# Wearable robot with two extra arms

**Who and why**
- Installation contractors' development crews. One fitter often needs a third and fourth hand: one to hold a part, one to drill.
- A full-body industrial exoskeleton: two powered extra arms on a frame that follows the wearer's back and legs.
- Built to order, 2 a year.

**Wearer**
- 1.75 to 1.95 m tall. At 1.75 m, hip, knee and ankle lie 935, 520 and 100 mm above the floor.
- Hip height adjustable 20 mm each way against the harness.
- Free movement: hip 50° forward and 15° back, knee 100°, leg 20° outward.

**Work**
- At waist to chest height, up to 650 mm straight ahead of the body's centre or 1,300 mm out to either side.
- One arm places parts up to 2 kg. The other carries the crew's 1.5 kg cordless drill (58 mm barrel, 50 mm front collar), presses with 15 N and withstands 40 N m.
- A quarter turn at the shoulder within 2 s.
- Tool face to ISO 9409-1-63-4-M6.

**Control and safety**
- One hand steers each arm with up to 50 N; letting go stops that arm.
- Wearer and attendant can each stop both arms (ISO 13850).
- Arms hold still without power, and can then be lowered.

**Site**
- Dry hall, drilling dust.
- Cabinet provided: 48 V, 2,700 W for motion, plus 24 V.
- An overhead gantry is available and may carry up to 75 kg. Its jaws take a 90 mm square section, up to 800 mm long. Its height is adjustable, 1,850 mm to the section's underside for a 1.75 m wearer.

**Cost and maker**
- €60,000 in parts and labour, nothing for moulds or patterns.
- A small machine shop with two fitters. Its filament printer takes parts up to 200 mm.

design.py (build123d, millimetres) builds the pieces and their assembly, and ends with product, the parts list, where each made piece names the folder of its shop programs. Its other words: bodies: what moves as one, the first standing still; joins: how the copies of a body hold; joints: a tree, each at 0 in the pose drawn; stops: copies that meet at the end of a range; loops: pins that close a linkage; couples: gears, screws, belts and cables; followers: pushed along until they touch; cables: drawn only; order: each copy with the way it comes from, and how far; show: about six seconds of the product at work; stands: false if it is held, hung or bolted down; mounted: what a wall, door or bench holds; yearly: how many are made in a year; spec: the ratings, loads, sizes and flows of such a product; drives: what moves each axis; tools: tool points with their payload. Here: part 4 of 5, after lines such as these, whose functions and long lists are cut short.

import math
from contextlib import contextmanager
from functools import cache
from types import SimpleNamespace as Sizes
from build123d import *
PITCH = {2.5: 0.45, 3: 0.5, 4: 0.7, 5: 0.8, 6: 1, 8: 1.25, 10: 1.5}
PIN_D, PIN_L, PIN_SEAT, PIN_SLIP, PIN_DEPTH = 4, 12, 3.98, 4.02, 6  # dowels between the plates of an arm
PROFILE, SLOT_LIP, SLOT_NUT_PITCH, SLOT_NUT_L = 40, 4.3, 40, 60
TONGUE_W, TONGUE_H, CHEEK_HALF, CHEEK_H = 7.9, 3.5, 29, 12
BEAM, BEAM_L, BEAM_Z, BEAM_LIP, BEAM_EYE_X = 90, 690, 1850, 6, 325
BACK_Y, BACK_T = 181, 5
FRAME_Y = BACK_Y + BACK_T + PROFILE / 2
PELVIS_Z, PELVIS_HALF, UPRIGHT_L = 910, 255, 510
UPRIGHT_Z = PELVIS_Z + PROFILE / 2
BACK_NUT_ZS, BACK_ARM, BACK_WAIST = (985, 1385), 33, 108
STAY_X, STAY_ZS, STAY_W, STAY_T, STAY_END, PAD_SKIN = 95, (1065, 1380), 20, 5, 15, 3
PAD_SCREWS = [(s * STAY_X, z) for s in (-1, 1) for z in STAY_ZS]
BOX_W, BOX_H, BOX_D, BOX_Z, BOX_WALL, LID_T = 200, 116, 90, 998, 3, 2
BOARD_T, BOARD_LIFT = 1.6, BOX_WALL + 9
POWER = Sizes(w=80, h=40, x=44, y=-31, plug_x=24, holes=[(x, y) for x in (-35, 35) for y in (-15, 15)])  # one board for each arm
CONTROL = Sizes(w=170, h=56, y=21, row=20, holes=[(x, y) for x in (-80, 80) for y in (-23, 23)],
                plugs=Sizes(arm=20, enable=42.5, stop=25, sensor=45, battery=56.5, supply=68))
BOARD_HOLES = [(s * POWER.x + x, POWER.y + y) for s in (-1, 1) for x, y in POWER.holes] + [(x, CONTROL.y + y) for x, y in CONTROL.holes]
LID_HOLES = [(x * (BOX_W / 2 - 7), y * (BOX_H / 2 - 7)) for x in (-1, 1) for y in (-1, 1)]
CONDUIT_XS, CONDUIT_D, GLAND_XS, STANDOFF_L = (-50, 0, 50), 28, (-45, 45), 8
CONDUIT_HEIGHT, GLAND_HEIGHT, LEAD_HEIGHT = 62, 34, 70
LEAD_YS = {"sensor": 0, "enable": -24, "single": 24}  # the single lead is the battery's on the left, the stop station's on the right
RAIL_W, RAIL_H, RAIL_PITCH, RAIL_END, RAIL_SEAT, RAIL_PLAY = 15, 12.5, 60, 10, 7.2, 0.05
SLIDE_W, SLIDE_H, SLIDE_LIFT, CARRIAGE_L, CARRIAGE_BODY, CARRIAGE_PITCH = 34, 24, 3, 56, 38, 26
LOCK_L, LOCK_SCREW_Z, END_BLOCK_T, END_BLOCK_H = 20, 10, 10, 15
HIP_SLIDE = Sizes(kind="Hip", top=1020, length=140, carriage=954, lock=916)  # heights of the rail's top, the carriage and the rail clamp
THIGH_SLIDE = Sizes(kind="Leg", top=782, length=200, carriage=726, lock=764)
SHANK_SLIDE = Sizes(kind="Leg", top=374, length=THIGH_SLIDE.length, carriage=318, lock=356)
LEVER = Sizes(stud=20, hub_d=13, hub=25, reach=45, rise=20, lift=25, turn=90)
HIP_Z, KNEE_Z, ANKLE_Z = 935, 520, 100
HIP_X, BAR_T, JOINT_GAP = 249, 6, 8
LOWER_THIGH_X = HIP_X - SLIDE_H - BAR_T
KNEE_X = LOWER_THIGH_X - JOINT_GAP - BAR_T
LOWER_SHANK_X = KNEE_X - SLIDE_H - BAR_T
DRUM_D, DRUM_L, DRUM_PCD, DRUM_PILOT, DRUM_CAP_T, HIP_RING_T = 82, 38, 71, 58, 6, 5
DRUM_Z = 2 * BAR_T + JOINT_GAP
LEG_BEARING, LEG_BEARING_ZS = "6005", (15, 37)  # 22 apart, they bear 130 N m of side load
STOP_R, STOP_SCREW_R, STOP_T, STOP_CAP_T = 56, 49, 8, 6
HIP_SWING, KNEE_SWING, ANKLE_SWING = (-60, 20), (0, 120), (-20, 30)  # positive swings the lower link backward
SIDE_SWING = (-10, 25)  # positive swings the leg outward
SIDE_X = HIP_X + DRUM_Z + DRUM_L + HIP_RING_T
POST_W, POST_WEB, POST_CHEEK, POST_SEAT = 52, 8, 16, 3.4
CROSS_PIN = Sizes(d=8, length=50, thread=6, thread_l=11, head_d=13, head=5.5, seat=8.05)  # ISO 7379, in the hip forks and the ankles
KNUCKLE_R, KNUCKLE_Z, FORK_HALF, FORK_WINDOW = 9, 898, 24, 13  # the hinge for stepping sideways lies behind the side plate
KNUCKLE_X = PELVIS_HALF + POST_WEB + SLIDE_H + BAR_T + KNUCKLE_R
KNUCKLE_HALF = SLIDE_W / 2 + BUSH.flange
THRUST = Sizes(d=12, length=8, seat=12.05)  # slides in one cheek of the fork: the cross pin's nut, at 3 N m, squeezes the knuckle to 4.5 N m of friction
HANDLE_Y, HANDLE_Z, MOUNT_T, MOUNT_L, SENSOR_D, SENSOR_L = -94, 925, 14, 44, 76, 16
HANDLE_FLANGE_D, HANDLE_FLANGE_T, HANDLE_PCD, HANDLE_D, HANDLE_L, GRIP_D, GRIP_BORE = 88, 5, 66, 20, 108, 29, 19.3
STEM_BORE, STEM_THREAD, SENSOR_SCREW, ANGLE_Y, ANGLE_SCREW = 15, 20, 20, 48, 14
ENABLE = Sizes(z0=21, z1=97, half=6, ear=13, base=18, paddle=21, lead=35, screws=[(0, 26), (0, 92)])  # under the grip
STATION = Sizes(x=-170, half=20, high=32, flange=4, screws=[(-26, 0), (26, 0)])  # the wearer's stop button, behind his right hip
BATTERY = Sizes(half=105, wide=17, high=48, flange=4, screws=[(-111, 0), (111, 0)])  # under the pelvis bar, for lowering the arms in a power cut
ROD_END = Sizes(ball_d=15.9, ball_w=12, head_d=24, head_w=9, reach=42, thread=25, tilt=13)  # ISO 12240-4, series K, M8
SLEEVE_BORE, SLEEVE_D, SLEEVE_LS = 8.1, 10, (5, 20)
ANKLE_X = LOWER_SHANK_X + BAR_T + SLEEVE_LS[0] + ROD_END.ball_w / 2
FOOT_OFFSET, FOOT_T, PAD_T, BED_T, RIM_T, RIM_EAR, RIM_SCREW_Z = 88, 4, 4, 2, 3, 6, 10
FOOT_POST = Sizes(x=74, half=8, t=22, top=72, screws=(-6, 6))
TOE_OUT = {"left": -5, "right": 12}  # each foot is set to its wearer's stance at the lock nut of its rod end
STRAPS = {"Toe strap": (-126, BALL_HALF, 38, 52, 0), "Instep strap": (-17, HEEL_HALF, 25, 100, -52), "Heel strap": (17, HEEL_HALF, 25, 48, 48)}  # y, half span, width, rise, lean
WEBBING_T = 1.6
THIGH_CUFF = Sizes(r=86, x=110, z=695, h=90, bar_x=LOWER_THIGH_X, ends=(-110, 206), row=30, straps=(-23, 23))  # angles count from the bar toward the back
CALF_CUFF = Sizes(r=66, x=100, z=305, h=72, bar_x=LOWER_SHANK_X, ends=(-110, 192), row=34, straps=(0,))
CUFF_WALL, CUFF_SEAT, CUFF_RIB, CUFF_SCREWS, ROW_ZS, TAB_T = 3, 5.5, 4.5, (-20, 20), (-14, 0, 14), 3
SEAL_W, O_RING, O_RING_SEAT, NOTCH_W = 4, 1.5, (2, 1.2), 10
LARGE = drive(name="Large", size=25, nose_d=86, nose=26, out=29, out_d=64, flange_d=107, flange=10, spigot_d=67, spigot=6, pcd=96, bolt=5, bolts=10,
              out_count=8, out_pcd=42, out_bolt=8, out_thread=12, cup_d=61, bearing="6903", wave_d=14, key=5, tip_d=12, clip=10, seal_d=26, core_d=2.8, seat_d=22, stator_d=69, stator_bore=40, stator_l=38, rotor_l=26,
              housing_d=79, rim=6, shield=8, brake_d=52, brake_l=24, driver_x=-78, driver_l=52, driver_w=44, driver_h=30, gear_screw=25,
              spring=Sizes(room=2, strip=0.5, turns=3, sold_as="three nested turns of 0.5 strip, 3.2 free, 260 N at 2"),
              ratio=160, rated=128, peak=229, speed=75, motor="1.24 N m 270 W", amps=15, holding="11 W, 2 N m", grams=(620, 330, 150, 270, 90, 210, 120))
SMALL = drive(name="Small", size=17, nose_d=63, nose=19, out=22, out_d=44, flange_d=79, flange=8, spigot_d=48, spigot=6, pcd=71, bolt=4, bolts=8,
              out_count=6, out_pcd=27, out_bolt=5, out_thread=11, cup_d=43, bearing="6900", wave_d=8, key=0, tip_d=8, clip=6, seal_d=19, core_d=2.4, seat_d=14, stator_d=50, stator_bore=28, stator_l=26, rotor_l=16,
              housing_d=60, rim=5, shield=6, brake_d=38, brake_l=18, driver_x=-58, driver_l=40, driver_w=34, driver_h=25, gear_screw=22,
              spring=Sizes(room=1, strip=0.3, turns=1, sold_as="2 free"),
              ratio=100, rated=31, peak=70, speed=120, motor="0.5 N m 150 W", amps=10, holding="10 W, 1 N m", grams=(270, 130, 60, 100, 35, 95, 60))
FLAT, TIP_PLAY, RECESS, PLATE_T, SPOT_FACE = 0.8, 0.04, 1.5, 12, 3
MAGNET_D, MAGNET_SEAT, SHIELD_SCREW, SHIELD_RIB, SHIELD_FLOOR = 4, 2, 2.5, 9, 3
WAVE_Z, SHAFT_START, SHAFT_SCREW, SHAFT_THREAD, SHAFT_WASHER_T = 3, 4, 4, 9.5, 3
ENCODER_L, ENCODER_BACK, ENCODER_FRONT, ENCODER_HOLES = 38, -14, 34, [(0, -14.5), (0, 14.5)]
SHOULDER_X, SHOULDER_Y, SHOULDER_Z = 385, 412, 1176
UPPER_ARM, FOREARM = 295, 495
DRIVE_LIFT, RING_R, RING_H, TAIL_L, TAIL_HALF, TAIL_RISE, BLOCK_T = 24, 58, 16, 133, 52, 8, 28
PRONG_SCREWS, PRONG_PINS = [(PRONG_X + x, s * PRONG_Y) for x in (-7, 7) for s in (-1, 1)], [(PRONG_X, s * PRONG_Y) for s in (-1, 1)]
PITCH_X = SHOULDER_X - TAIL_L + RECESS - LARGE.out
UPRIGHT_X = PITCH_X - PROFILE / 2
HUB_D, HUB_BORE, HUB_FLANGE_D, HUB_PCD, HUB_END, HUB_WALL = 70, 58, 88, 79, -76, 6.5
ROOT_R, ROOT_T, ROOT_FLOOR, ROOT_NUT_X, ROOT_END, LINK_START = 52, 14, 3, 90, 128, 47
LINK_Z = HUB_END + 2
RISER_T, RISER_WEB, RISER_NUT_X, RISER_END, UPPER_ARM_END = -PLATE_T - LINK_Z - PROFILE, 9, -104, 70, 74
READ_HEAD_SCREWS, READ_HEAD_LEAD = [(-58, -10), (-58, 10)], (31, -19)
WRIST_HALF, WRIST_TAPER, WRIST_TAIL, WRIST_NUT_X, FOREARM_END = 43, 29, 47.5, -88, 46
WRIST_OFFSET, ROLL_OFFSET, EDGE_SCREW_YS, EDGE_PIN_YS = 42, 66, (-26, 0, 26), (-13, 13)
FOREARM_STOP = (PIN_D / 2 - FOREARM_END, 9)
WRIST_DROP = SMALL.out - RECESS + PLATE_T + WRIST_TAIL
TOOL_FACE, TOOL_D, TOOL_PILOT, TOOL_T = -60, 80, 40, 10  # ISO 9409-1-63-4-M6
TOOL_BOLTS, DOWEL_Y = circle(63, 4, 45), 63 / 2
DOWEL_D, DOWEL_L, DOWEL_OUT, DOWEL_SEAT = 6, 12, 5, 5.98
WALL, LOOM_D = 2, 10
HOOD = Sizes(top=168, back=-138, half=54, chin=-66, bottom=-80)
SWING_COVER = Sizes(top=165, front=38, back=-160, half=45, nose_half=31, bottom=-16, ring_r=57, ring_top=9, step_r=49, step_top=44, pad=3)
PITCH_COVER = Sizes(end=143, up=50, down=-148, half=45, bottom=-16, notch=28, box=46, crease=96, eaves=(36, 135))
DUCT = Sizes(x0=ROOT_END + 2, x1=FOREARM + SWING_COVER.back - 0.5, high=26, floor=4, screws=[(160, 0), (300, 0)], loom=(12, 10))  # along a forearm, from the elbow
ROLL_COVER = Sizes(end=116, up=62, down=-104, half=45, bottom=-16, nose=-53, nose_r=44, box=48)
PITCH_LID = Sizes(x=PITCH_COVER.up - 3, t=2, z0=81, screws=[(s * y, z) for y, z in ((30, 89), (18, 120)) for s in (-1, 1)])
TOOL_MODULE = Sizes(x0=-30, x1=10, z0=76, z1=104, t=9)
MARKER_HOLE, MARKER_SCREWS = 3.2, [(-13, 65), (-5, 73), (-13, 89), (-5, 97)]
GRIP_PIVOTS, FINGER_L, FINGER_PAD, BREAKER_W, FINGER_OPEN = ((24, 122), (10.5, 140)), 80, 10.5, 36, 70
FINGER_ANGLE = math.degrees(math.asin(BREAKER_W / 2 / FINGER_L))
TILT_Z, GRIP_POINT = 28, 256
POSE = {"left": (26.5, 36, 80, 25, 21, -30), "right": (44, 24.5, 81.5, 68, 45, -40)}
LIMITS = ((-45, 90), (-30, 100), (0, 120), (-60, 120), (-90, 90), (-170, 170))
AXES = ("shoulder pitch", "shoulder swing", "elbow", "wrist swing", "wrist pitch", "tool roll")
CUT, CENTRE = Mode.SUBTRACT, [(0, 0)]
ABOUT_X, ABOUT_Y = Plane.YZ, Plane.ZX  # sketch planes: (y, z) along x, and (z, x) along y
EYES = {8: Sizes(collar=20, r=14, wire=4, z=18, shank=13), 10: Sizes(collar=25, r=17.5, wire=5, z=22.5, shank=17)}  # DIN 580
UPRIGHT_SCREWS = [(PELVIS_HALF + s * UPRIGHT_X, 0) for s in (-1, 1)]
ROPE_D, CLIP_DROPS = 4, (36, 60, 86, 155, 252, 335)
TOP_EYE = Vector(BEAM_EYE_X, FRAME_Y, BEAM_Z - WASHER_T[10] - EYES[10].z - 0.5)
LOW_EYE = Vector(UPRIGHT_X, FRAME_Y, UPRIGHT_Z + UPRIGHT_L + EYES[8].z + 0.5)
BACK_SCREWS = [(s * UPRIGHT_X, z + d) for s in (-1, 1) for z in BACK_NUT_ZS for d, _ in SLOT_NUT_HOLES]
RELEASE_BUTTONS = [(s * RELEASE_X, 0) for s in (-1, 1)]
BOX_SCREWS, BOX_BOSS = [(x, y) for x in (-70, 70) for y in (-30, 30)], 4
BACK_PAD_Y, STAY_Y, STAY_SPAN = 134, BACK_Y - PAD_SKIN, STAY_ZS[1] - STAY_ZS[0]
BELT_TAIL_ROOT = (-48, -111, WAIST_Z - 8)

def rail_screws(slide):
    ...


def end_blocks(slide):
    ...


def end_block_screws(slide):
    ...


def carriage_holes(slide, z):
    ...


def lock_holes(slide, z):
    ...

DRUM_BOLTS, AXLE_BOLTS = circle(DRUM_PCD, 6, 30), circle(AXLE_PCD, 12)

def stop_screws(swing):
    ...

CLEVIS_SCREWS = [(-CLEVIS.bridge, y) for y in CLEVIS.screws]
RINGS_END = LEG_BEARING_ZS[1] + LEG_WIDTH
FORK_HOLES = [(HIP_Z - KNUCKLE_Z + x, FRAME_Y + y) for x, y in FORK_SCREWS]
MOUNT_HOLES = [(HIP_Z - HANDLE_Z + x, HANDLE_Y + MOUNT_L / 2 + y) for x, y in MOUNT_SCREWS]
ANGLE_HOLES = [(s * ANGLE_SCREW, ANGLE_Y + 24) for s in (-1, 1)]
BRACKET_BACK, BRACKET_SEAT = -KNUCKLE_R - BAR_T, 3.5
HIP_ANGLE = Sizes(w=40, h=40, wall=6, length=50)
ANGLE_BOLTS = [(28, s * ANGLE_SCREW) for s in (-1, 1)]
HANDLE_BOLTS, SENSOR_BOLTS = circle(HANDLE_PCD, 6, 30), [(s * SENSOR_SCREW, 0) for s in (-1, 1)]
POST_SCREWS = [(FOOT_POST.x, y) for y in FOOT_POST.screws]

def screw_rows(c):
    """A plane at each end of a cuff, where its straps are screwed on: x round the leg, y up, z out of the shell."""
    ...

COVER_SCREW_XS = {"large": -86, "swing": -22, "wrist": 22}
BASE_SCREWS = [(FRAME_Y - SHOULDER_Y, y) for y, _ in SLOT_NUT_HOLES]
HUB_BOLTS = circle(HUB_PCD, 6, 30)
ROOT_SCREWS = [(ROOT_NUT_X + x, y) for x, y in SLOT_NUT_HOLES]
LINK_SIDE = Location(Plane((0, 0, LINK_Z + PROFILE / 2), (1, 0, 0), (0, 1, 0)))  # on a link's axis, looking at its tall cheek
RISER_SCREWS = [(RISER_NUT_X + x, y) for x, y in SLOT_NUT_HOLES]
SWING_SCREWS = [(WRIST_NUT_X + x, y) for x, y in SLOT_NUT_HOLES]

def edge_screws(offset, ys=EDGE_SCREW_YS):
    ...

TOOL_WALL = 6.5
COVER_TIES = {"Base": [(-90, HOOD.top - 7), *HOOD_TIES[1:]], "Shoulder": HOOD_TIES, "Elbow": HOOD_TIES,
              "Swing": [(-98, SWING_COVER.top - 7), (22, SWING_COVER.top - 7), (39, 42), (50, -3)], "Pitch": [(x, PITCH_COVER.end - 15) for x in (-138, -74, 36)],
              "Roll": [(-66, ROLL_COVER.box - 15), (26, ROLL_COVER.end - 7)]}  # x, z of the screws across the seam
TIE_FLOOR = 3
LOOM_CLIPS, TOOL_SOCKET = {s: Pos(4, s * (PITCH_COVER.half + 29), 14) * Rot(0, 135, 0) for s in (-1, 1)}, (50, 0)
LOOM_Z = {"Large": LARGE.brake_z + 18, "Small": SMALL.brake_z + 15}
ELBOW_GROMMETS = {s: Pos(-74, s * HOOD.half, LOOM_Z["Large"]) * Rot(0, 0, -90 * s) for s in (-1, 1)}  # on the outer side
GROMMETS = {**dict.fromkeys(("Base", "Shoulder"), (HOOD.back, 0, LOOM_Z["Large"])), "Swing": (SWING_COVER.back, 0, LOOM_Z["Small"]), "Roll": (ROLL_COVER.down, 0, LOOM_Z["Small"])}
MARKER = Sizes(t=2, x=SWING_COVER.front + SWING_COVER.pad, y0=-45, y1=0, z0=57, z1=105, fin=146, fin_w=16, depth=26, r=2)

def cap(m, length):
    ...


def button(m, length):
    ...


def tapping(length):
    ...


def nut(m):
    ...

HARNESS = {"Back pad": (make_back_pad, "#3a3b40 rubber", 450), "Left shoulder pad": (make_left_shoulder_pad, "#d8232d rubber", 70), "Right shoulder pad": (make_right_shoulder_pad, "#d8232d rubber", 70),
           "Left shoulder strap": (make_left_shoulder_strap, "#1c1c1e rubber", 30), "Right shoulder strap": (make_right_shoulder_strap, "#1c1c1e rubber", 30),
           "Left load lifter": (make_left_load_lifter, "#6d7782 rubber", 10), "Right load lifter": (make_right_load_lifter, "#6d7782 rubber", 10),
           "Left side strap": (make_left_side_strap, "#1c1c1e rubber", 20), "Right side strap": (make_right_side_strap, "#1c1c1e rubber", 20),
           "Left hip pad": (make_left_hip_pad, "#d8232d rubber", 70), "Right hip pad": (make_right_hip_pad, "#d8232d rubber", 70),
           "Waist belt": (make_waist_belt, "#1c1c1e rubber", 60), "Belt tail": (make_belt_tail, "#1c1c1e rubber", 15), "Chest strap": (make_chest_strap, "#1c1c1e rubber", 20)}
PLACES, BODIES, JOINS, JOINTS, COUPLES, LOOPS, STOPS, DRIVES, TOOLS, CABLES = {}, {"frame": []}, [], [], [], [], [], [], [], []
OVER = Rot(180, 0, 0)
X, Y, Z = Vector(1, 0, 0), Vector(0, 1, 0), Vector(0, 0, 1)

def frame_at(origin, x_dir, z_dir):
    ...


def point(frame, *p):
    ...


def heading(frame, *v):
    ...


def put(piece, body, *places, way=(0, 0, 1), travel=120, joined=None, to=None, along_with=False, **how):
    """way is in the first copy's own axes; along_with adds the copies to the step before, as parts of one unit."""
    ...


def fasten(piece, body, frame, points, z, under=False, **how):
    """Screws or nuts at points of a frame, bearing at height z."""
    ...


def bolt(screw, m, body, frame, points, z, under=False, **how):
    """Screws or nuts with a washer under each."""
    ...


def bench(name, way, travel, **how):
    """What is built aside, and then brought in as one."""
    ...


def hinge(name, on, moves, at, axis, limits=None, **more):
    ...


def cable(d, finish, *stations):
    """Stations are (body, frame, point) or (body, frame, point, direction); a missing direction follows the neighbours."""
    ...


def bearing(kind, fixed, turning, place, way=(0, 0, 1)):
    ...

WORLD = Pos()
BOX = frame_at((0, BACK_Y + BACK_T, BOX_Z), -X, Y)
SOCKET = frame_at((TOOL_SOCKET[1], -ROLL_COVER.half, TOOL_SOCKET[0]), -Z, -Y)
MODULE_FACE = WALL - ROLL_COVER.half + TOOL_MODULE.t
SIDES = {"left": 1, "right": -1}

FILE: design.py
def build_frame():
    f = "frame"
    front, pelvis = frame_at((0, BACK_Y + BACK_T, 0), X, -Y), Pos(-PELVIS_HALF, FRAME_Y, PELVIS_Z)
    put("Pelvis bar", f, pelvis)
    station = front * Pos(STATION.x, PELVIS_Z)
    fasten("Small slot nut", f, station, STATION.screws, -SLOT_LIP, way=(-1, 0, 0), travel=140)
    put("Stop station", f, station)
    put("Stop mushroom", f, station * Pos(0, 0, STATION.high), along_with=True)
    bolt(button(4, 16), 4, f, station, STATION.screws, STATION.flange)
    box_lead(-1, "single", CONTROL.plugs.stop, -1, "yellow rubber", (f, station, (0, -STATION.half, 14), (0, -1, 0)), (f, station, (0, -52, -PROFILE / 2), (0, 0, -1)), (f, station, (0, 0, -56), (0, 1, 0)),
             (f, station, (0, 70, -56), (0, 1, 0)))
    pack = frame_at((0, FRAME_Y, PELVIS_Z - PROFILE / 2), X, -Z)
    fasten("Small slot nut", f, pack, BATTERY.screws, -SLOT_LIP, way=(1, 0, 0), travel=380)  # before the uprights' screws cross the slot
    put("Battery", f, pack)
    bolt(button(4, 16), 4, f, pack, BATTERY.screws, BATTERY.flange)
    box_lead(1, "single", CONTROL.plugs.battery, -1, "black rubber", (f, pack, (BATTERY.half, 0, 25), (1, 0, 0)), (f, WORLD, (170, FRAME_Y, 858), (0, 1, 0)),
             (f, WORLD, (170, 242, 910), (0, 0, 1)), (f, WORLD, (170, 242, 980), (0, 0, 1)))
    for s in SIDES.values():
        put("Upright", f, frame_at((s * UPRIGHT_X, FRAME_Y, UPRIGHT_Z), Z, -Y), way=(1, 0, 0))
        for z in BACK_NUT_ZS:
            put("Slot nut", f, front * Pos(s * UPRIGHT_X, z, -SLOT_LIP) * Rot(0, 0, 90), way=(1, 0, 0), travel=UPRIGHT_L)
        put("Slot nut", f, frame_at((s * (PITCH_X - SLOT_LIP), FRAME_Y, SHOULDER_Z), Z, s * X), way=(1, 0, 0), travel=UPRIGHT_L)
    bolt(cap(8, 60), 8, f, pelvis, UPRIGHT_SCREWS, -PROFILE / 2, under=True, travel=70)
    put("Back plate", f, front)
    fasten(button(8, 16), f, front, BACK_SCREWS, BACK_T)
    with bench("harness", -Y, 120):
        for k, name in enumerate(HARNESS):
            put(name, "belt tail" if name == "Belt tail" else f, WORLD, way=(0, -1, 0), along_with=k > 0)
        put("Stay", f, *[Pos(s * STAY_X, STAY_Y, STAY_ZS[0]) for s in SIDES.values()], way=(0, 0, -1), travel=450)
    hinge("belt tail", f, "belt tail", BELT_TAIL_ROOT, X, (-75, 0), flexes="Belt tail-1")  # limp webbing, which bends all along
    JOINS.append(["Belt tail-1", "Waist belt-1", "sew"])
    fasten(button(6, 16), f, front, PAD_SCREWS, 0, under=True)


def build_power_box():
    f = "frame"
    put("Power box", f, BOX)
    bolt(button(5, 10), 5, f, BOX, BOX_SCREWS, BOX_BOSS, travel=120)
    put("Power board", f, *[BOX * Pos(-s * POWER.x, POWER.y, BOARD_LIFT) * Rot(0, 0, 90 - 90 * s) for s in SIDES.values()])
    put("Control board", f, BOX * Pos(0, CONTROL.y, BOARD_LIFT))
    fasten(tapping(9.5), f, BOX, BOARD_HOLES, BOARD_LIFT + BOARD_T, travel=120)
    for name, turn, half, xs, height in (("Conduit", 180, BOX_H / 2, CONDUIT_XS, CONDUIT_HEIGHT), ("Loom", 0, BOX_H / 2, GLAND_XS, GLAND_HEIGHT),
                                         ("Lead", 90, BOX_W / 2, list(LEAD_YS.values()), LEAD_HEIGHT), ("Lead", -90, BOX_W / 2, [-y for y in LEAD_YS.values()], LEAD_HEIGHT)):
        wall = BOX * Rot(0, 0, turn) * Pos(0, half, height) * Rot(-90, 0, 0)
        fasten(f"{name} gland", f, wall, [(x, 0) for x in xs], 0, travel=20)
        fasten(f"{name} gland nut", f, wall, [(x, 0) for x in xs], -BOX_WALL, under=True, path=[list(heading(wall, 0, 0, -1) * 12), list(Y * BOX_D)])
    with bench("lid", Y, 60):
        put("Power box lid", f, BOX * Pos(0, 0, BOX_D))
        put("Stop button", f, BOX * Pos(0, 0, BOX_D + LID_T))
        fasten("Stop button nut", f, BOX, CENTRE, BOX_D, under=True)
        fasten("Release button", f, BOX, RELEASE_BUTTONS, BOX_D + LID_T)
        fasten("Release button nut", f, BOX, RELEASE_BUTTONS, BOX_D, under=True)
    fasten(tapping(13), f, BOX, LID_HOLES, BOX_D + LID_T)


def hang_frame():
    f = "frame"
    put("Eye bolt M8", f, *[Pos(s * UPRIGHT_X, FRAME_Y, UPRIGHT_Z + UPRIGHT_L) for s in SIDES.values()], travel=30)
    with bench("beam", Z, 60):
        put("Beam", f, Pos(-BEAM_L / 2, FRAME_Y + BEAM / 4, BEAM_Z + BEAM / 2))
        for s in SIDES.values():
            put("Beam nut", f, Pos(s * BEAM_EYE_X, FRAME_Y, BEAM_Z + BEAM_LIP) * OVER, way=(s, 0, 0))
            bolt("Eye bolt M10", 10, f, WORLD, [(s * BEAM_EYE_X, FRAME_Y)], BEAM_Z, under=True, travel=30)
    for k, s in enumerate(SIDES.values(), 1):
        top, low = (Vector(s * p.X, p.Y, p.Z) for p in (TOP_EYE, LOW_EYE))
        down = (low - top).normalized()
        along = frame_at(top + down * EYES[10].r, Y.cross(down), down)
        rope = put("Rope", f, along, in_place="threaded")
        JOINS.extend([rope, f"Eye bolt M{m}-{k}", "linked"] for m in EYES)
        put("Rope clip", f, *[along * Pos(0, 0, z) * Rot(0, 0, 180 * (n % 2)) for n, z in enumerate(CLIP_DROPS)], joined="clamp", to=rope, in_place="opened")
        cable(ROPE_D - 1, "zinc steel", (f, along, (-s * 6, 0, 8), (-s * 0.6, 0, 1)), (f, along, (-s * 34, 0, 62), (0, 0, 1)), (f, along, (-s * 5, 0, CLIP_DROPS[3] - 8), (s * 0.3, 0, 1)))


def outward(s, x, z):
    """On a leg: z points away from the wearer, x down."""
    return frame_at((s * x, 0, z), -Z, s * X)


def flat(s, x, thick, z):
    """A flat piece lies the same way round on both legs."""
    return frame_at((x if s > 0 else -x - thick, 0, z), -Z, X)


def build_leg_joint(side, name, x, z, swing, upper, lower, carrier, bar):
    """Drum, bearings and axle between a carrier and the bar that swings; the drum's screws come with its cap."""
    s, (first, second) = SIDES[side], LEG_BEARING_ZS
    at, inward = outward(s, x, z), (0, 0, -s)
    drum = put("Leg drum", upper, at)
    rings = [bearing(LEG_BEARING, upper, lower, at * Pos(0, 0, first), (0, 0, -1))]
    put("Bearing spacer", lower, at)
    rings.append(bearing(LEG_BEARING, upper, lower, at * Pos(0, 0, second)))
    plate = put(carrier, upper, flat(s, x + BAR_T + JOINT_GAP, BAR_T, z), way=inward)
    put(f"{name} stop", upper, flat(s, x + STOP_CAP_T, STOP_T, z), way=inward)
    stop = put(f"{name} stop cap", upper, flat(s, x, STOP_CAP_T, z), way=inward)
    fasten(cap(5, 20), upper, at, [(u, s * v) for u, v in stop_screws(swing)], DRUM_Z)
    with bench(f"{side} {name.lower()} axle", -s * X, 70):
        swinging = put(bar, lower, flat(s, x, BAR_T, z))
        axle = put("Leg axle", lower, at)
        fasten(cap(4, 12), lower, at, AXLE_BOLTS, 0, under=True)
    JOINS.extend(join for outer, inner in rings for join in ([outer, drum, "press"], [inner, axle, "press"]))
    put("Axle washer", lower, at * Pos(0, 0, RINGS_END))
    fasten(button(10, 20), lower, at, CENTRE, RINGS_END + 2.5)
    joint = f"{side} {name.lower()}"
    hinge(joint, upper, lower, at.position, X, swing, holds_by="hand")  # it swings freely with the wearer's leg
    STOPS.extend({"joint": joint, "at": angle, "between": [swinging, stop]} for angle in swing)
    return plate


def build_slide(side, name, slide, x, facing, fixed, moving):
    """Rail, carriage, rail clamp and end blocks on a face at x that looks outward (1) or inward (-1)."""
    s, joint, on_hip = SIDES[side], f"{side} {name}", slide is HIP_SLIDE
    at = frame_at((s * x, FRAME_Y * on_hip, slide.top), -Z, s * facing * X)
    rail = put(f"{slide.kind} rail", fixed, at, travel=30)
    fasten(cap(4, 14 if on_hip else 20), fixed, at, rail_screws(slide), RAIL_SEAT)
    carriage = put(f"{slide.kind} carriage", moving, at * Pos(slide.top - slide.carriage, 0), way=(-1, 0, 0), travel=slide.top - slide.carriage + CARRIAGE_L / 2 + 2)
    blocks = [put("End block", fixed, at * Pos(end, 0), travel=30) for end in end_blocks(slide)]
    fasten(cap(4, 22 if on_hip else 30), fixed, at, end_block_screws(slide), END_BLOCK_H)
    if not on_hip:
        bolt(nut(4), 4, fixed, at, rail_screws(slide) + end_block_screws(slide), -BAR_T, under=True, travel=12)
    lock = at * Pos(slide.top - slide.lock, 0) * Rot(0, 0, 90 - 90 * s * facing)
    clamp = put("Rail clamp", moving, lock, travel=30)
    tip = frame_at(point(lock, 0, -RAIL_W / 2, LOCK_SCREW_Z), -s * X, -Y)
    if on_hip:
        lever = f"{side} clamp lever"
        screw, released = put("Clamp lever", lever, tip * Pos(0, 0, LEVER.stud) * Rot(0, 0, -s * LEVER.lift), travel=30), {"after": {lever: LEVER.turn}}
        JOINTS.append({"name": lever, "type": "screw", "on": moving, "moves": lever, "at": list(tip.position), "axis": list(-Y), "pitch": PITCH[5], "range": [0, LEVER.turn]})
    else:
        screw, released = fasten(cap(5, 16), moving, tip, CENTRE, 16, travel=30), {}
    (low, first), (high, second) = sorted([((slide.carriage - CARRIAGE_L / 2, slide.carriage + CARRIAGE_L / 2), carriage), ((slide.lock - LOCK_L / 2, slide.lock + LOCK_L / 2), clamp)])
    down, up = slide.top - slide.length - low[0], slide.top - high[1]
    JOINTS.append({"name": joint, "type": "slide", "on": fixed, "moves": moving, "at": list(point(lock, 0, 0, RAIL_H / 2)), "axis": list(Z), "range": [down, up], "holds_by": [screw, rail], **released})
    STOPS.extend([{"joint": joint, "at": up, "between": [second, blocks[0]]}, {"joint": joint, "at": down, "between": [first, blocks[1]]}])


def screw_to_carriage(s, body, x, slide):
    fasten(button(4, 12), body, outward(s, x, 0), carriage_holes(slide, 0) + lock_holes(slide, 0), 0, under=True)


def cross_pin(body, at, grip=CROSS_PIN.length):
    """at lies under its head."""
    put("Cross pin", body, at, travel=CROSS_PIN.length + 15)
    bolt(nut(6), 6, body, at, CENTRE, -grip, under=True, travel=20)


def build_cuff(s, body, name, c):
    at = Pos(s * c.x, 0, c.z) * Rot(0, 90 - 90 * s, 0)
    shell = put(f"{name} cuff", body, at, way=(-1, 0, 0))
    bolt(button(5, 12), 5, body, outward(s, c.bar_x, c.z), [(x, 0) for x in CUFF_SCREWS], -CUFF_SEAT, under=True, travel=40)
    put(f"{name} strap", body, *[at * Pos(0, 0, z) for z in c.straps], in_place="opened")
    for row in screw_rows(c):
        fasten(tapping(9.5), body, at * Location(row), [(0, z + step) for z in c.straps for step in ROW_ZS], c.r + CUFF_RIB + TAB_T, travel=20)
    put(f"{name} liner", body, at, way=(0, 0, s), joined="glue", to=shell, travel=c.h + 15)


def box_lead(s, name, plug_x, row, finish, *stations):
    """A lead from the hip, through its gland in the box's side, to its plug in the upper (1) or lower (-1) row of the control board."""
    gland = [("frame", BOX, (-s * x, LEAD_YS[name], LEAD_HEIGHT), (s, 0, 0)) for x in (BOX_W / 2 + 28, BOX_W / 2 - 12)]
    cable(4, finish, *stations, *gland, ("frame", BOX, (-s * plug_x, CONTROL.y + row * CONTROL.row, BOARD_LIFT + BOARD_T), (0, 0, -1)))


def build_hip_post(side, carriage, hip):
    """The slide that sets the hip's height, and on its carriage the hinge that lets the leg step sideways."""
    s, f = SIDES[side], "frame"
    post, knuckle = (Pos(0, FRAME_Y) * outward(s, x, z) for x, z in ((PELVIS_HALF, PELVIS_Z), (KNUCKLE_X, KNUCKLE_Z)))
    put("Corner post", f, post)
    fasten(button(8, 20), f, post, CENTRE, POST_SEAT)
    build_slide(side, "hip height", HIP_SLIDE, PELVIS_HALF + POST_WEB, 1, f, carriage)
    with bench(f"{side} carriage bracket", s * X, 40):
        bracket = put("Carriage bracket", carriage, knuckle)
        bushes = [put("Knuckle bush", carriage, frame_at(knuckle.position + end * SLIDE_W / 2, X, end), travel=20, joined="press", to=bracket) for end in (-s * Y, s * Y)]
    fasten(cap(4, 12), carriage, knuckle, carriage_holes(HIP_SLIDE, KNUCKLE_Z), -KNUCKLE_R)
    fasten(button(4, 12), carriage, knuckle, lock_holes(HIP_SLIDE, KNUCKLE_Z), BRACKET_BACK + BRACKET_SEAT)
    fork = put("Hip fork", hip, knuckle, travel=40)
    flange = frame_at(knuckle.position - s * Y * KNUCKLE_HALF, X, -s * Y)
    sleeve = put("Thrust sleeve", hip, flange, travel=20)
    cross_pin(hip, flange * Pos(0, 0, THRUST.length), THRUST.length + KNUCKLE_HALF + CROSS_PIN.length / 2)
    joint, other = f"{side} side step", "right side step" if s > 0 else "left side step"
    hinge(joint, carriage, hip, knuckle.position, -s * Y, SIDE_SWING, holds_by=[bushes[0], sleeve], after={other: SIDE_SWING[1]})  # one leg swings in as the other swings out
    STOPS.extend({"joint": joint, "at": angle, "between": [fork, bracket]} for angle in SIDE_SWING)


def build_foot(side, shank, foot):
    """The foot hangs by a rod end on the cross pin of the clevis: it swings about the pin, and rolls and toes in and out on the ball."""
    s, ball = SIDES[side], Pos(SIDES[side] * ANKLE_X, 0, ANKLE_Z)
    ankle, floor = outward(s, LOWER_SHANK_X + BAR_T, ANKLE_Z), ball * Rot(0, 0, s * TOE_OUT[side]) * Pos(-s * FOOT_OFFSET, 0, -ANKLE_Z)
    bed = floor * Pos(0, 0, PAD_T + FOOT_T)
    post = bed * Rot(0, 0, 90 - 90 * s)
    put("Ankle clevis", shank, ankle, travel=60)
    fasten(button(6, 20), shank, ankle, CLEVIS_SCREWS, -BAR_T, under=True)
    with bench(foot, -Z, 60):
        plate = put("Foot plate", foot, bed * (Pos(0, 0, -FOOT_T) if s > 0 else Rot(0, 180, 0)))
        put("Foot post", foot, post)
        fasten(button(5, 16), foot, post, POST_SCREWS, -FOOT_T, under=True)
        put("Sole pad", foot, floor, way=(0, 0, -1), joined="glue", to=plate)
        put("Foot bed", foot, bed, joined="glue", to=plate)
        for name, (y, half, *_) in STRAPS.items():
            put(name, foot, bed * Pos(0, y), travel=150)
            for k in (-1, 1):
                ear = bed * frame_at((k * half, y, RIM_SCREW_Z), Y, k * X)
                fasten("Nut M4", foot, ear, CENTRE, -BED_T, under=True, travel=20)
                bolt(button(4, 8), 4, foot, ear, CENTRE, WEBBING_T, travel=20)
        with bench(f"{side} rod end", Z, 30):
            rod_end = [put("Rod end", foot, ball), put("Rod end ball", shank, ball, along_with=True)]
            put("Thin nut M8", foot, ball * Pos(0, 0, FOOT_POST.top - ANKLE_Z), way=(0, 0, -1), travel=30)
    put("Short sleeve", shank, ankle, way=(0, 1, 0), travel=40)
    put("Long sleeve", shank, ankle * Pos(0, 0, SLEEVE_LS[0] + ROD_END.ball_w), way=(0, 1, 0), travel=40)
    cross_pin(shank, ankle * Pos(0, 0, -BAR_T) * OVER)
    tilt = [-ROD_END.tilt, ROD_END.tilt]
    JOINTS.append({"name": f"{side} ankle", "type": "ball", "on": shank, "moves": foot, "at": list(ball.position), "axis": list(X),
                   "range": {"tilt": tilt, "lean": tilt, "turn": list(ANKLE_SWING)}, "holds_by": rod_end})  # its preloaded liner keeps the empty foot, 0.6 N m, from drooping


def build_handle(side, body, plate):
    s, f = SIDES[side], "frame"
    handle = frame_at((s * (SIDE_X - MOUNT_T / 2), HANDLE_Y, HANDLE_Z), Z, -Y)
    grip = handle * Pos(0, 0, SENSOR_L + HANDLE_FLANGE_T)
    with bench(f"{side} handle", -Y, 100):
        put("Handle mount", body, outward(s, SIDE_X - MOUNT_T, HANDLE_Z) * Pos(0, s * (HANDLE_Y + MOUNT_L / 2)))
        put("Force sensor", body, handle)
        fasten(cap(5, 55), body, handle, SENSOR_BOLTS, -MOUNT_L, under=True)
        with bench(f"{side} grip", -Y, 60):
            put("Handle flange", body, handle * Pos(0, 0, SENSOR_L))
            stem = put("Handle stem", body, grip)
            fasten(button(8, 20), body, handle, CENTRE, SENSOR_L, under=True)
            put("Handle grip", body, grip, joined="press", to=stem)
            put("Enabling switch", body, grip, way=(-1, 0, 0), travel=30)
            fasten(button(3, 6), body, grip * Location(ABOUT_X), ENABLE.screws, -ENABLE.ear, under=True, travel=20)
        fasten(cap(5, 12), body, handle, HANDLE_BOLTS, SENSOR_L + HANDLE_FLANGE_T)
    fasten(cap(6, 20), body, plate, [(u, s * v) for u, v in MOUNT_HOLES], 0)

    def to_the_back(drop):  # under the side plate, then in a loop behind the post
        return [(body, WORLD, (s * SIDE_X, y, z - drop)) for y, z in ((-55, 866), (150, 862), (236, 852))] + [(f, WORLD, (s * 250, 296, 880 - drop)), (f, WORLD, (s * 196, 262, 985 - 4 * drop))]

    box_lead(s, "sensor", CONTROL.plugs.sensor, -1, "red rubber", (body, handle, (-SENSOR_D / 2, 0, 11), (-1, 0, 0)), *to_the_back(0))
    box_lead(s, "enable", CONTROL.plugs.enable, 1, "black rubber", (body, grip, (-ENABLE.base, 0, ENABLE.lead), (-1, 0, 0)), (body, grip, (-52, 0, 4), (-0.3, 0, -1)), *to_the_back(6))


def build_leg(side):
    s = SIDES[side]
    carriage, hip, thigh, knee, shank, ankle, foot = (f"{side} {name}" for name in ("hip carriage", "hip", "thigh", "lower thigh", "shank", "lower shank", "foot"))
    plate, knee_cap = outward(s, SIDE_X + BAR_T, HIP_Z), outward(s, KNEE_X + DRUM_Z + DRUM_L, KNEE_Z)
    build_hip_post(side, carriage, hip)
    with bench(f"{side} leg", s * X, 320):
        build_leg_joint(side, "Hip", HIP_X, HIP_Z, HIP_SWING, hip, thigh, "Hip disc", "Upper thigh bar")
        put("Hip ring", hip, outward(s, SIDE_X - HIP_RING_T, HIP_Z))
        put("Hip side plate", hip, flat(s, SIDE_X, BAR_T, HIP_Z), way=(0, 0, s))
        fasten(cap(5, 55), hip, plate, DRUM_BOLTS, 0)
        build_slide(side, "thigh length", THIGH_SLIDE, HIP_X, -1, thigh, knee)
        with bench(f"{side} knee", -s * X, 100):
            build_leg_joint(side, "Knee", KNEE_X, KNEE_Z, KNEE_SWING, knee, shank, "Lower thigh bar", "Upper shank bar")
            put("Knee cap", knee, knee_cap)
            fasten(button(5, 50), knee, knee_cap, DRUM_BOLTS, DRUM_CAP_T)
            build_slide(side, "shank length", SHANK_SLIDE, KNEE_X, -1, shank, ankle)
        screw_to_carriage(s, knee, LOWER_THIGH_X, THIGH_SLIDE)
        put("Lower shank bar", ankle, flat(s, LOWER_SHANK_X, BAR_T, ANKLE_Z), way=(0, 0, -s))
        screw_to_carriage(s, ankle, LOWER_SHANK_X, SHANK_SLIDE)
        build_foot(side, ankle, foot)
        build_cuff(s, knee, "Thigh", THIGH_CUFF)
        build_cuff(s, ankle, "Calf", CALF_CUFF)
    bolt(cap(5, 16), 5, hip, plate, [(u, s * v) for u, v in FORK_HOLES], 0)
    angle = frame_at((s * (SIDE_X + BAR_T), ANGLE_Y, HIP_Z), s * X, s * Z)
    put("Hip angle", hip, angle, way=(1, 0, 0))
    fasten(cap(5, 12), hip, plate, [(u, s * v) for u, v in ANGLE_HOLES], HIP_ANGLE.wall)
    bolt(cap(6, 8), 6, hip, angle * Location(ABOUT_Y), [(z, x) for x, z in ANGLE_BOLTS], 0, under=True, travel=20)
    build_handle(side, hip, plate)


def build_drive(side, index, d, at, out, fixed, moving, axis):
    """Gear, motor, brake, encoder and driver on a joint plate; at is the plate's frame and out that of the gear's output."""
    joint, rotor, n = f"{side} {AXES[index]}", f"{side} {AXES[index]} rotor", d.name
    gear = n if index else "Base"
    round_the_forearm = {"path": [list(heading(at, 0, 0, 1) * 45), list(heading(at, 0, -1, 0) * 300)]} if joint == "left tool roll" else {}
    put(f"{gear} gear case", fixed, at, travel=80, **round_the_forearm)
    output = put(f"{gear} gear output", moving, out, along_with=True)
    put(f"{n} O-ring", fixed, at * Pos(0, 0, d.flange + O_RING_SEAT[1] / 2), travel=30)
    with bench(f"{joint} motor", heading(at, 0, 0, 1), 60, **round_the_forearm):
        housing = put(f"{n} motor housing", fixed, at)
        stator = put(f"{n} stator", fixed, at, joined="glue", to=housing)
        front = bearing(d.bearing, fixed, rotor, at * Pos(0, 0, d.front))
        with bench(f"{joint} shaft", heading(at, 0, 0, 1), 120):
            shaft = put(f"{n} rotor shaft", rotor, at)
            magnets = put(f"{n} rotor", rotor, at, joined="glue", to=shaft)
            rear = bearing(d.bearing, fixed, rotor, at * Pos(0, 0, d.rear))
            put("Encoder magnet", rotor, at * Pos(0, 0, d.shaft_end - MAGNET_SEAT), joined="glue", to=shaft, travel=20)
        put(f"{n} shaft seal", fixed, at * Pos(0, 0, d.floor), way=(0, 0, -1), travel=30, joined="press", to=housing)
        if d.key:
            put("Key", rotor, at, way=(0, 0, -1), travel=20)
        wave = put(f"{gear} wave generator", rotor, at, way=(0, 0, -1), travel=30)
        fasten("Shaft washer", rotor, at, CENTRE, WAVE_Z, under=True, travel=20)
        fasten(button(SHAFT_SCREW, 12), rotor, at, CENTRE, WAVE_Z - SHAFT_WASHER_T, under=True, travel=20)
    fasten(cap(d.bolt, d.gear_screw), fixed, at, d.gear_bolts, d.flange + d.rim, travel=d.shaft_end + 15)
    put(f"{n} wave spring", fixed, at * Pos(0, 0, d.rear + d.width), travel=60)
    with bench(f"{joint} shield", heading(at, 0, 0, 1), 60):
        put(f"{n} end shield", fixed, at)
        put(f"{n} bearing O-ring", fixed, at * Pos(0, 0, d.rear + d.width / 2), way=(0, 0, -1), travel=20, joined="press", to=rear[0])
    fasten(cap(SHIELD_SCREW, 12), fixed, at, d.shield_bolts, d.brake_z, travel=40)
    put(f"{n} brake", fixed, at, travel=50)
    put(f"{n} brake disc", rotor, at, along_with=True)
    fasten(cap(3, 8), fixed, at, d.brake_bolts, d.brake_z + 3, travel=40)
    put(f"{n} hub clip", rotor, at * Pos(0, 0, d.clip_z), way=(-1, 0, 0), travel=20)
    fasten("Standoff", fixed, at, ENCODER_HOLES, d.board_z - STANDOFF_L, travel=20)
    put("Encoder board", fixed, at * Pos(0, 0, d.board_z + BOARD_T) * OVER, way=(0, 0, -1), travel=20)
    fasten(button(3, 6), fixed, at, ENCODER_HOLES, d.board_z + BOARD_T, travel=20)
    put(f"{n} driver", fixed, at, travel=50)
    fasten(cap(3, 8), fixed, at, d.driver_bolts, d.brake_z + 3, travel=40)
    JOINS.extend([[front[0], housing, "press"], [front[1], shaft, "press"], [rear[1], shaft, "press"]])

    after = {"after": {"left wrist swing": -POSE[side][3]}} if joint == "left wrist pitch" else {}
    hinge(joint, fixed, moving, point(at, 0, 0, -d.nose), axis, [limit - POSE[side][index] for limit in LIMITS[index]], **after)
    hinge(rotor, fixed, rotor, point(at, 0, 0, d.rotor_z), axis)
    COUPLES.append({"follows": rotor, "drive": joint, "ratio": -d.ratio, "between": [wave, output], "unit": True})
    DRIVES.append({"joint": joint, "by": [stator, magnets], "rated": d.rated, "peak": d.peak, "speed": d.speed, "brake": True})
    face = d.driver_x + d.driver_l / 2
    socket_z = d.brake_z - 4
    for y in (-3, 0, 3):
        cable(d.core_d, "#d0691c rubber", *[(fixed, at, (x, y, d.lead_z), (-1, 0, 0)) for x in (-d.stator_d / 2, d.driver_x + socket_z - d.lead_z)], (fixed, at, (d.driver_x, y, socket_z), (0, 0, 1)))
    cable(2.5, "red rubber", (fixed, at, (-d.brake_d / 2, 0, d.brake_z + 12), (-1, 0, 0)), (fixed, at, (face, 0, d.brake_z + 12), (-1, 0, 0)))
    cable(2.5, "grey rubber", (fixed, at, (ENCODER_BACK, 0, d.board_z - 1), (-1, 0, 0)), (fixed, at, (face, 0, d.brake_z + d.driver_h - 5), (-1, 0, 0)))


def close_cover(name, body, at, screw_x, half, a=None, b=None):
    across = at * Location(ABOUT_Y)

    def half_cover(piece, s):  # a base cover's halves leave backward, clear of the power box
        aside = {"path": [list(heading(at, 0, s, 0) * (RING_R + 1)), list(Y * 260)]} if name == "Base" else {}
        return put(piece, body, at, way=(0, s, 0), travel=70, **aside)

    lid = at * Location(ABOUT_X.offset(PITCH_LID.x))

    def screw_lid(s):
        fasten(tapping(6.5), body, lid, [p for p in PITCH_LID.screws if s * p[0] > 0], PITCH_LID.t, travel=20)

    if name == "Pitch":
        with bench(f"{body} cover", heading(at, 0, -1, 0), 100):
            half_cover(b or "Pitch cover B", -1)
            put("Pitch lid", body, lid, travel=20)
            screw_lid(-1)
    elif name == "Roll":
        with bench(f"{body} cover", heading(at, 0, -1, 0), 70):
            shell = half_cover(b or "Roll cover B", -1)
            put("Tool module", body, at, way=(0, 1, 0), travel=60, joined="glue", to=shell)
            if b:
                put("Tool socket", body, at * SOCKET, travel=20)
                fasten("Socket nut", body, at * SOCKET, CENTRE, -WALL, under=True, travel=20)
        cable(4, "grey rubber", (body, at, (SMALL.driver_x + SMALL.driver_l / 2, -13, TOOL_MODULE.z0 + 4), (1, 0, 0)), (body, at, (TOOL_MODULE.x0 + 8, MODULE_FACE, TOOL_MODULE.z0 + 4), (0, -1, 0)))
    else:
        half_cover(b or f"{name} cover B", -1)
    if name in GROMMETS:
        put("Grommet", body, at * Pos(GROMMETS[name]), way=(0, 1, 0), travel=60)
    half_cover(a or f"{name} cover A", 1)
    fasten(tapping(13), body, across, [(z, x) for x, z in COVER_TIES[name]], TIE_FLOOR, travel=75)
    for s in (1, -1):
        fasten(button(4, 10), body, across, [(-PLATE_T / 2, screw_x)], s * half, under=s < 0, travel=20)
    if name == "Pitch":
        screw_lid(1)


def pin(body, frame, points, z, into, under=False):
    """Dowels pressed half their length into a face at height z."""
    put("Link dowel", body, *[frame * Pos(*p, z) * (OVER if under else Pos()) * Pos(0, 0, -PIN_DEPTH) for p in points], travel=20, joined="press", to=into)


def side_nut(x):
    return LINK_SIDE * Pos(x, 0, PROFILE / 2 - SLOT_LIP)


def build_link(body, fixed, at, out, bar, length, *far_nuts):
    """Hub, output encoder, root plate and profile of an upper arm or forearm."""
    with bench(f"{body} hub", heading(at, 0, 0, -1), 40):
        hub = put("Output hub", body, out)
        put("Encoder ring", body, out, joined="glue", to=hub)
    fasten(cap(8, 16), body, out, LARGE.out_bolts, -LARGE.out - HUB_WALL, under=True)
    put("Read head", fixed, at, way=(0, 0, -1), travel=15, path=[list(heading(at, -1, 0, 0) * 6), list(heading(at, 0, 0, -1) * 80)])
    fasten(cap(3, 8), fixed, at, READ_HEAD_SCREWS, -PLATE_T - 3, under=True)
    with bench(body, heading(at, 0, 0, -1), 60):
        put(bar, body, out * Pos(LINK_START, 0, LINK_Z + PROFILE / 2))
        put("Slot nut", body, out * Pos(ROOT_NUT_X, 0, LINK_Z + SLOT_LIP) * OVER, out * side_nut(ROOT_NUT_X), way=(-1, 0, 0))
        put("Slot nut", body, *[out * Pos(length, 0, 0) * far_nut for far_nut in far_nuts], way=(1, 0, 0))
        put("Root plate", body, out, way=(0, 0, -1))
        fasten(button(8, 20), body, out * LINK_SIDE, ROOT_SCREWS, CHEEK_HALF)
        fasten(button(8, 25), body, out, ROOT_SCREWS, LINK_Z - ROOT_T, under=True)
    fasten(button(6, 22), body, out, HUB_BOLTS, LINK_Z - ROOT_T, under=True)
    d = LARGE
    cable(2.5, "grey rubber", (fixed, at, (-55, 6, -24), (0, 1, 0)), (fixed, at, (HOOD.chin, *READ_HEAD_LEAD), (-1, 0, 0)), (fixed, at, (-82, 31, -4), (0, 0, 1)), (fixed, at, (-64, 38, 44)),
          (fixed, at, (-40, 36, d.brake_z + 6)), (fixed, at, (d.driver_x + d.driver_l / 2, 12, d.brake_z + 18), (-1, 0, 0)))

def build_wrist_bracket(body, out, arm, offset):
    at = out * frame_at((offset, 0, -WRIST_DROP), Z, -X)
    face = RECESS - SMALL.out
    with bench(f"{body} bracket", heading(out, 0, 0, -1), 40):
        plate = put("Wrist joint plate", body, at)
        pin(body, out, edge_screws(offset, EDGE_PIN_YS), face - PLATE_T, plate)
        put(arm, body, out)
        fasten(cap(5, 16), body, out, edge_screws(offset), face - 5.5)
    fasten(cap(5, 20), body, out, SMALL.out_bolts, face - PLATE_T, under=True)
    return at


def build_arm(side):
    def outer_half(name):
        return {"a": f"{name} A"} if side == "left" else {"b": f"{name} B"}

    s, q = SIDES[side], POSE[side]
    links = ["frame"] + [f"{side} {name}" for name in ("shoulder", "upper arm", "forearm", "wrist", "hand", "tool")]
    root = Pos(s * SHOULDER_X, SHOULDER_Y, SHOULDER_Z) * Rot(-q[0], 0, 0) * Rot(0, 0, 90 - 90 * s)
    a1, o1 = frame_at((s * PITCH_X, SHOULDER_Y, SHOULDER_Z), Y, -s * X), root * frame_at((PITCH_X - SHOULDER_X, 0, 0), -Y, -X)
    put("Base plate", links[0], a1, way=(0, 0, -1))
    fasten(button(8, 20), links[0], a1, BASE_SCREWS, SPOT_FACE - PLATE_T, under=True)
    build_drive(side, 0, LARGE, a1, o1, links[0], links[1], -X)
    close_cover("Base", links[0], a1, COVER_SCREW_XS["large"], HOOD.half)

    shoulder = put("Shoulder block", links[1], o1, way=(0, 0, -1))
    fasten(cap(8, 16), links[1], o1, LARGE.out_bolts, -LARGE.out - HUB_WALL, under=True)
    a2 = root * Pos(0, 0, DRIVE_LIFT)
    o2, swing = a2 * Rot(0, 0, -s * q[1]), heading(a2, 0, 0, -s)
    pin(links[1], a2, PRONG_PINS, -PLATE_T, shoulder)
    put("Joint plate", links[1], a2)
    fasten(cap(6, 30), links[1], a2, PRONG_SCREWS, TAIL_RISE)
    build_drive(side, 1, LARGE, a2, o2, links[1], links[2], swing)
    build_link(links[2], links[1], a2, o2, "Upper arm", UPPER_ARM, Pos(RISER_NUT_X, 0, LINK_Z + PROFILE - SLOT_LIP), side_nut(RISER_NUT_X))
    close_cover("Shoulder", links[1], a2, COVER_SCREW_XS["large"], HOOD.half)

    a3 = o2 * Pos(UPPER_ARM, 0, 0)
    o3 = a3 * Rot(0, 0, -s * q[2])
    riser = put("Elbow riser", links[2], a3)
    fasten(button(8, 20), links[2], a3 * LINK_SIDE, RISER_SCREWS, CHEEK_HALF)
    fasten(cap(8, 20), links[2], a3, RISER_SCREWS, RISER_WEB - PLATE_T - RISER_T)
    pin(links[2], a3, PRONG_PINS, -PLATE_T, riser)
    put("Joint plate", links[2], a3)
    fasten(cap(6, 30), links[2], a3, PRONG_SCREWS, TAIL_RISE)
    build_drive(side, 2, LARGE, a3, o3, links[2], links[3], swing)
    build_link(links[3], links[2], a3, o3, "Forearm", FOREARM, Pos(WRIST_NUT_X, 0, LINK_Z + SLOT_LIP) * OVER)
    close_cover("Elbow", links[2], a3, COVER_SCREW_XS["large"], HOOD.half, **outer_half("Elbow loom cover"))
    put("Grommet", links[2], a3 * ELBOW_GROMMETS[s], way=(-1, 0, 0), travel=20)

    duct = o3 * Pos(0, 0, LINK_Z + PROFILE)
    fasten("Small slot nut", links[3], duct, DUCT.screws, -SLOT_LIP, way=(1, 0, 0), travel=310)
    put("Loom duct", links[3], duct, travel=40)
    bolt(button(4, 16), 4, links[3], duct, DUCT.screws, DUCT.floor)

    a4 = o3 * Pos(FOREARM, 0, LINK_Z)
    o4 = a4 * Rot(0, 0, -s * q[3] - 90)
    with bench(f"{side} swing plate", heading(a4, 0, 0, -1), 60):
        pin(links[3], a4, [FOREARM_STOP], 0, put("Wrist swing plate", links[3], a4))
    fasten(button(8, 20), links[3], a4, SWING_SCREWS, SPOT_FACE - PLATE_T, under=True)
    build_drive(side, 3, SMALL, a4, o4, links[3], links[4], swing)

    a5 = build_wrist_bracket(links[4], o4, "Pitch arm", WRIST_OFFSET)
    o5 = a5 * Rot(0, 0, 90 + q[4])
    build_drive(side, 4, SMALL, a5, o5, links[4], links[5], heading(a5, 0, 0, 1))
    a6 = build_wrist_bracket(links[5], o5, "Roll arm", ROLL_OFFSET)
    o6 = a6 * Rot(0, 0, -s * q[5])
    build_drive(side, 5, SMALL, a6, o6, links[5], links[6], heading(a6, 0, 0, -s))
    with bench(f"{side} flange", heading(o6, 0, 0, -1), 60):
        flange = put("Tool flange", links[6], o6)
        put("Dowel", links[6], o6 * Pos(0, -DOWEL_Y, TOOL_FACE - DOWEL_OUT), way=(0, 0, -1), travel=20, joined="press", to=flange)
    fasten(cap(5, 16), links[6], o6, SMALL.out_bolts, -SMALL.out - TOOL_WALL, under=True)
    close_cover("Roll", links[5], a6, COVER_SCREW_XS["wrist"], ROLL_COVER.half, b="Socket cover" if side == "left" else None)
    close_cover("Pitch", links[4], a5, COVER_SCREW_XS["wrist"], PITCH_COVER.half, **outer_half("Open pitch cover"))
    close_cover("Swing", links[3], a4, COVER_SCREW_XS["swing"], SWING_COVER.half)
    if side == "left":
        put("Marker bracket", links[3], a4, way=(1, 0, 0))
        fasten(tapping(6.5), links[3], a4 * Location(ABOUT_X), MARKER_SCREWS, MARKER.x + MARKER.t)
    lay_looms(s, links, (a1, a2, a3, a4, a5, a6))
    (build_gripper if side == "left" else build_drill)(links[6], links[5], o6 * Pos(0, 0, TOOL_FACE) * OVER, a6)


def lay_looms(s, links, drives):
    # One loom from driver to driver, in a loop outside each joint; its spiral wrap is drawn plain
    a1, a2, a3, a4, a5, a6 = drives
    f, shoulder, upper, fore, wrist, hand = links[:6]

    def plug(body, at, d, y, wall, leaving):
        way, z = (-1 if leaving else 1, 0, 0), LOOM_Z[d.name]
        ends = [(body, at, (d.driver_x - d.driver_l / 2, y, z), way), (body, at, (wall - 5, y, z), way)]
        return ends if leaving else ends[::-1]

    def elbow_plug(leaving):
        way, y = (-1 if leaving else 1, 0, 0), 9 * s * (1 if leaving else -1)
        ends = [(upper, a3 * ELBOW_GROMMETS[s], (x, y, 0), way) for x in (HOOD.half - LARGE.driver_w / 2 - 3, -5)]
        return ends if leaving else ends[::-1]

    def loom(*stations):
        cable(LOOM_D, "#141416 rubber", *stations)

    duct = [(fore, a4, (x - FOREARM, s * DUCT.loom[0], PROFILE + DUCT.loom[1]), (1, 0, 0)) for x in (DUCT.x0, DUCT.x1 + 6)]
    top, gland_x = BOX_H / 2, -s * GLAND_XS[1]
    loom((f, BOX, (gland_x, top - 14, GLAND_HEIGHT), (0, 1, 0)), (f, BOX, (gland_x, top + 28, GLAND_HEIGHT), (0, 1, 0)), (f, WORLD, (s * 96, 216, 1150)), *plug(f, a1, LARGE, 9 * s, HOOD.back, False))
    loom(*plug(f, a1, LARGE, -9 * s, HOOD.back, True), (f, WORLD, (s * 112, 216, 1236), (0, 0, 1)), (f, WORLD, (s * 100, 300, 1320)), (shoulder, a2, (-250, 0, 150)),
         *plug(shoulder, a2, LARGE, -9 * s, HOOD.back, False))
    loom(*plug(shoulder, a2, LARGE, 9 * s, HOOD.back, True), (shoulder, a2, (-194, 60 * s, 96), (0, s, -0.1)), (shoulder, a2, (-90, 130 * s, 50)), (shoulder, a2, (50, 130 * s, 30)),
         (upper, a3, (-128, 112 * s, 90)), *elbow_plug(False))
    loom(*elbow_plug(True), (upper, a3, (-60, 112 * s, 60)), (upper, a3, (-20, 106 * s, -16)),
         (fore, a4, (20 - FOREARM, 90 * s, 44)), *duct, plug(fore, a4, SMALL, -5 * s, SWING_COVER.back, False)[-1])
    driver_top, clip = SMALL.brake_z + SMALL.driver_h, a5 * LOOM_CLIPS[s]
    if s > 0:
        slack = [(fore, a4, (-214, 46, 62), (0, 1, -0.6)), (fore, a4, (-146, 88, 14)), (wrist, a5, (-6, -40, 196))]
        round_wrist = [(hand, a6, (-34, -104, 16)), (hand, a6, (ROLL_COVER.down - 48, -62, 54))]
    else:
        slack = [(fore, a4, (-210, -50, 56), (0, -1, -0.9)), (fore, a4, (-186, -94, -30)), (fore, a4, (-168, -60, -118)), (wrist, a5, (-52, -34, 198))]
        round_wrist = [(hand, a6, (10, 10, 158)), (hand, a6, (-66, 78, 144)), (hand, a6, (ROLL_COVER.down - 46, 54, 100))]
    loom(*plug(fore, a4, SMALL, 9 * s, SWING_COVER.back, True), *slack, (wrist, a5, (-44, 14 * s, 146), (-0.05, 0, -1)), (wrist, a5, (-46, 2 * s, driver_top), (0, 0, -1)))
    loom((wrist, a5, (-58, 10 * s, driver_top), (0, 0, 1)), (wrist, a5, (-54, 45 * s, 126), (0.2, s, 0)), (wrist, a5, (-38, 80 * s, 86), (0.35, 0, -1)), (wrist, clip, (0, 0, 0), (0, 0, 1)),
         (wrist, clip, (0, 0, 40), (0, 0, 1)), *round_wrist, *plug(hand, a6, SMALL, -9 * s, ROLL_COVER.down, False))


def build_gripper(tool, hand, at, a6):
    socket = a6 * SOCKET
    cable(4, "grey rubber", (hand, socket, (0, 0, -8), (-1, 0, 0)), (hand, a6, (0, MODULE_FACE - TOOL_MODULE.t / 2, TOOL_MODULE.z0), (0, 0, 1)))
    put("Gripper bracket", tool, at)
    fasten(cap(6, 12), tool, at, TOOL_BOLTS, 5)
    body = put("Gripper body", tool, at)
    inner_links, limits = [], (-FINGER_ANGLE, FINGER_OPEN - FINGER_ANGLE)
    for k, turn in enumerate((0, 180), 1):
        side = at * Rot(0, 0, turn)
        outer, inner = (side * Pos(x, 0, z) * Rot(0, FINGER_ANGLE, 0) for x, z in GRIP_PIVOTS)
        tip, axis = inner * Pos(0, 0, FINGER_L) * Rot(0, -FINGER_ANGLE, 0), heading(side, 0, 1, 0)
        inner_links.append(put("Inner link", f"finger {k}", inner, along_with=True))
        for piece, link, place in (("Outer link", "guide", outer), ("Finger switch", "guide", outer), ("Fingertip", "fingertip", tip), ("Finger pad", "fingertip", tip)):
            put(piece, f"{link} {k}", place, along_with=True)
        hinge(f"finger {k}", tool, f"finger {k}", inner.position, axis, limits if k == 1 else None)
        hinge(f"guide {k}", tool, f"guide {k}", outer.position, axis)
        hinge(f"fingertip {k}", f"finger {k}", f"fingertip {k}", tip.position, axis)
        LOOPS.append({"between": [f"fingertip {k}", f"guide {k}"], "at": list(point(outer, 0, 0, FINGER_L)), "axis": list(axis)})
    for s in (1, -1):
        fasten(button(6, 16), tool, at * Location(ABOUT_X), [(0, TILT_Z)], s * 30, under=s < 0)
    put("Breaker", "breaker", at * Pos(0, 0, GRIP_POINT - 18))
    # The breaker is squeezed between the pads, and comes free only when the fingers open
    JOINTS.append({"name": "breaker", "type": "slide", "on": tool, "moves": "breaker", "at": list(point(at, 0, 0, GRIP_POINT)), "axis": list(heading(at, 0, 0, 1)), "range": [0, 60], "loose": True})
    # Inside the gripper one lead screw swings both fingers, and holds them without power as a brake would
    COUPLES.append({"follows": "finger 2", "drive": "finger 1", "ratio": 1, "between": inner_links[::-1], "unit": True})
    DRIVES.append({"joint": "finger 1", "by": [body, inner_links[0]], "rated": 19.2, "peak": 19.2, "speed": 60, "brake": True})  # 120 N on each of two 80 mm links
    TOOLS.append({"on": body, "at": list(point(at, 0, 0, GRIP_POINT)), "payload_kg": 2})  # the arm's payload, less than the gripper alone could hold
    cable(5, "#55595e rubber", (hand, socket, (28, 0, 12), (1, 0, 0)), (hand, socket, (85, 25, 48)), (tool, at, (85, 55, 50)), (tool, at, (38, 0, 62), (-1, 0, 0)))
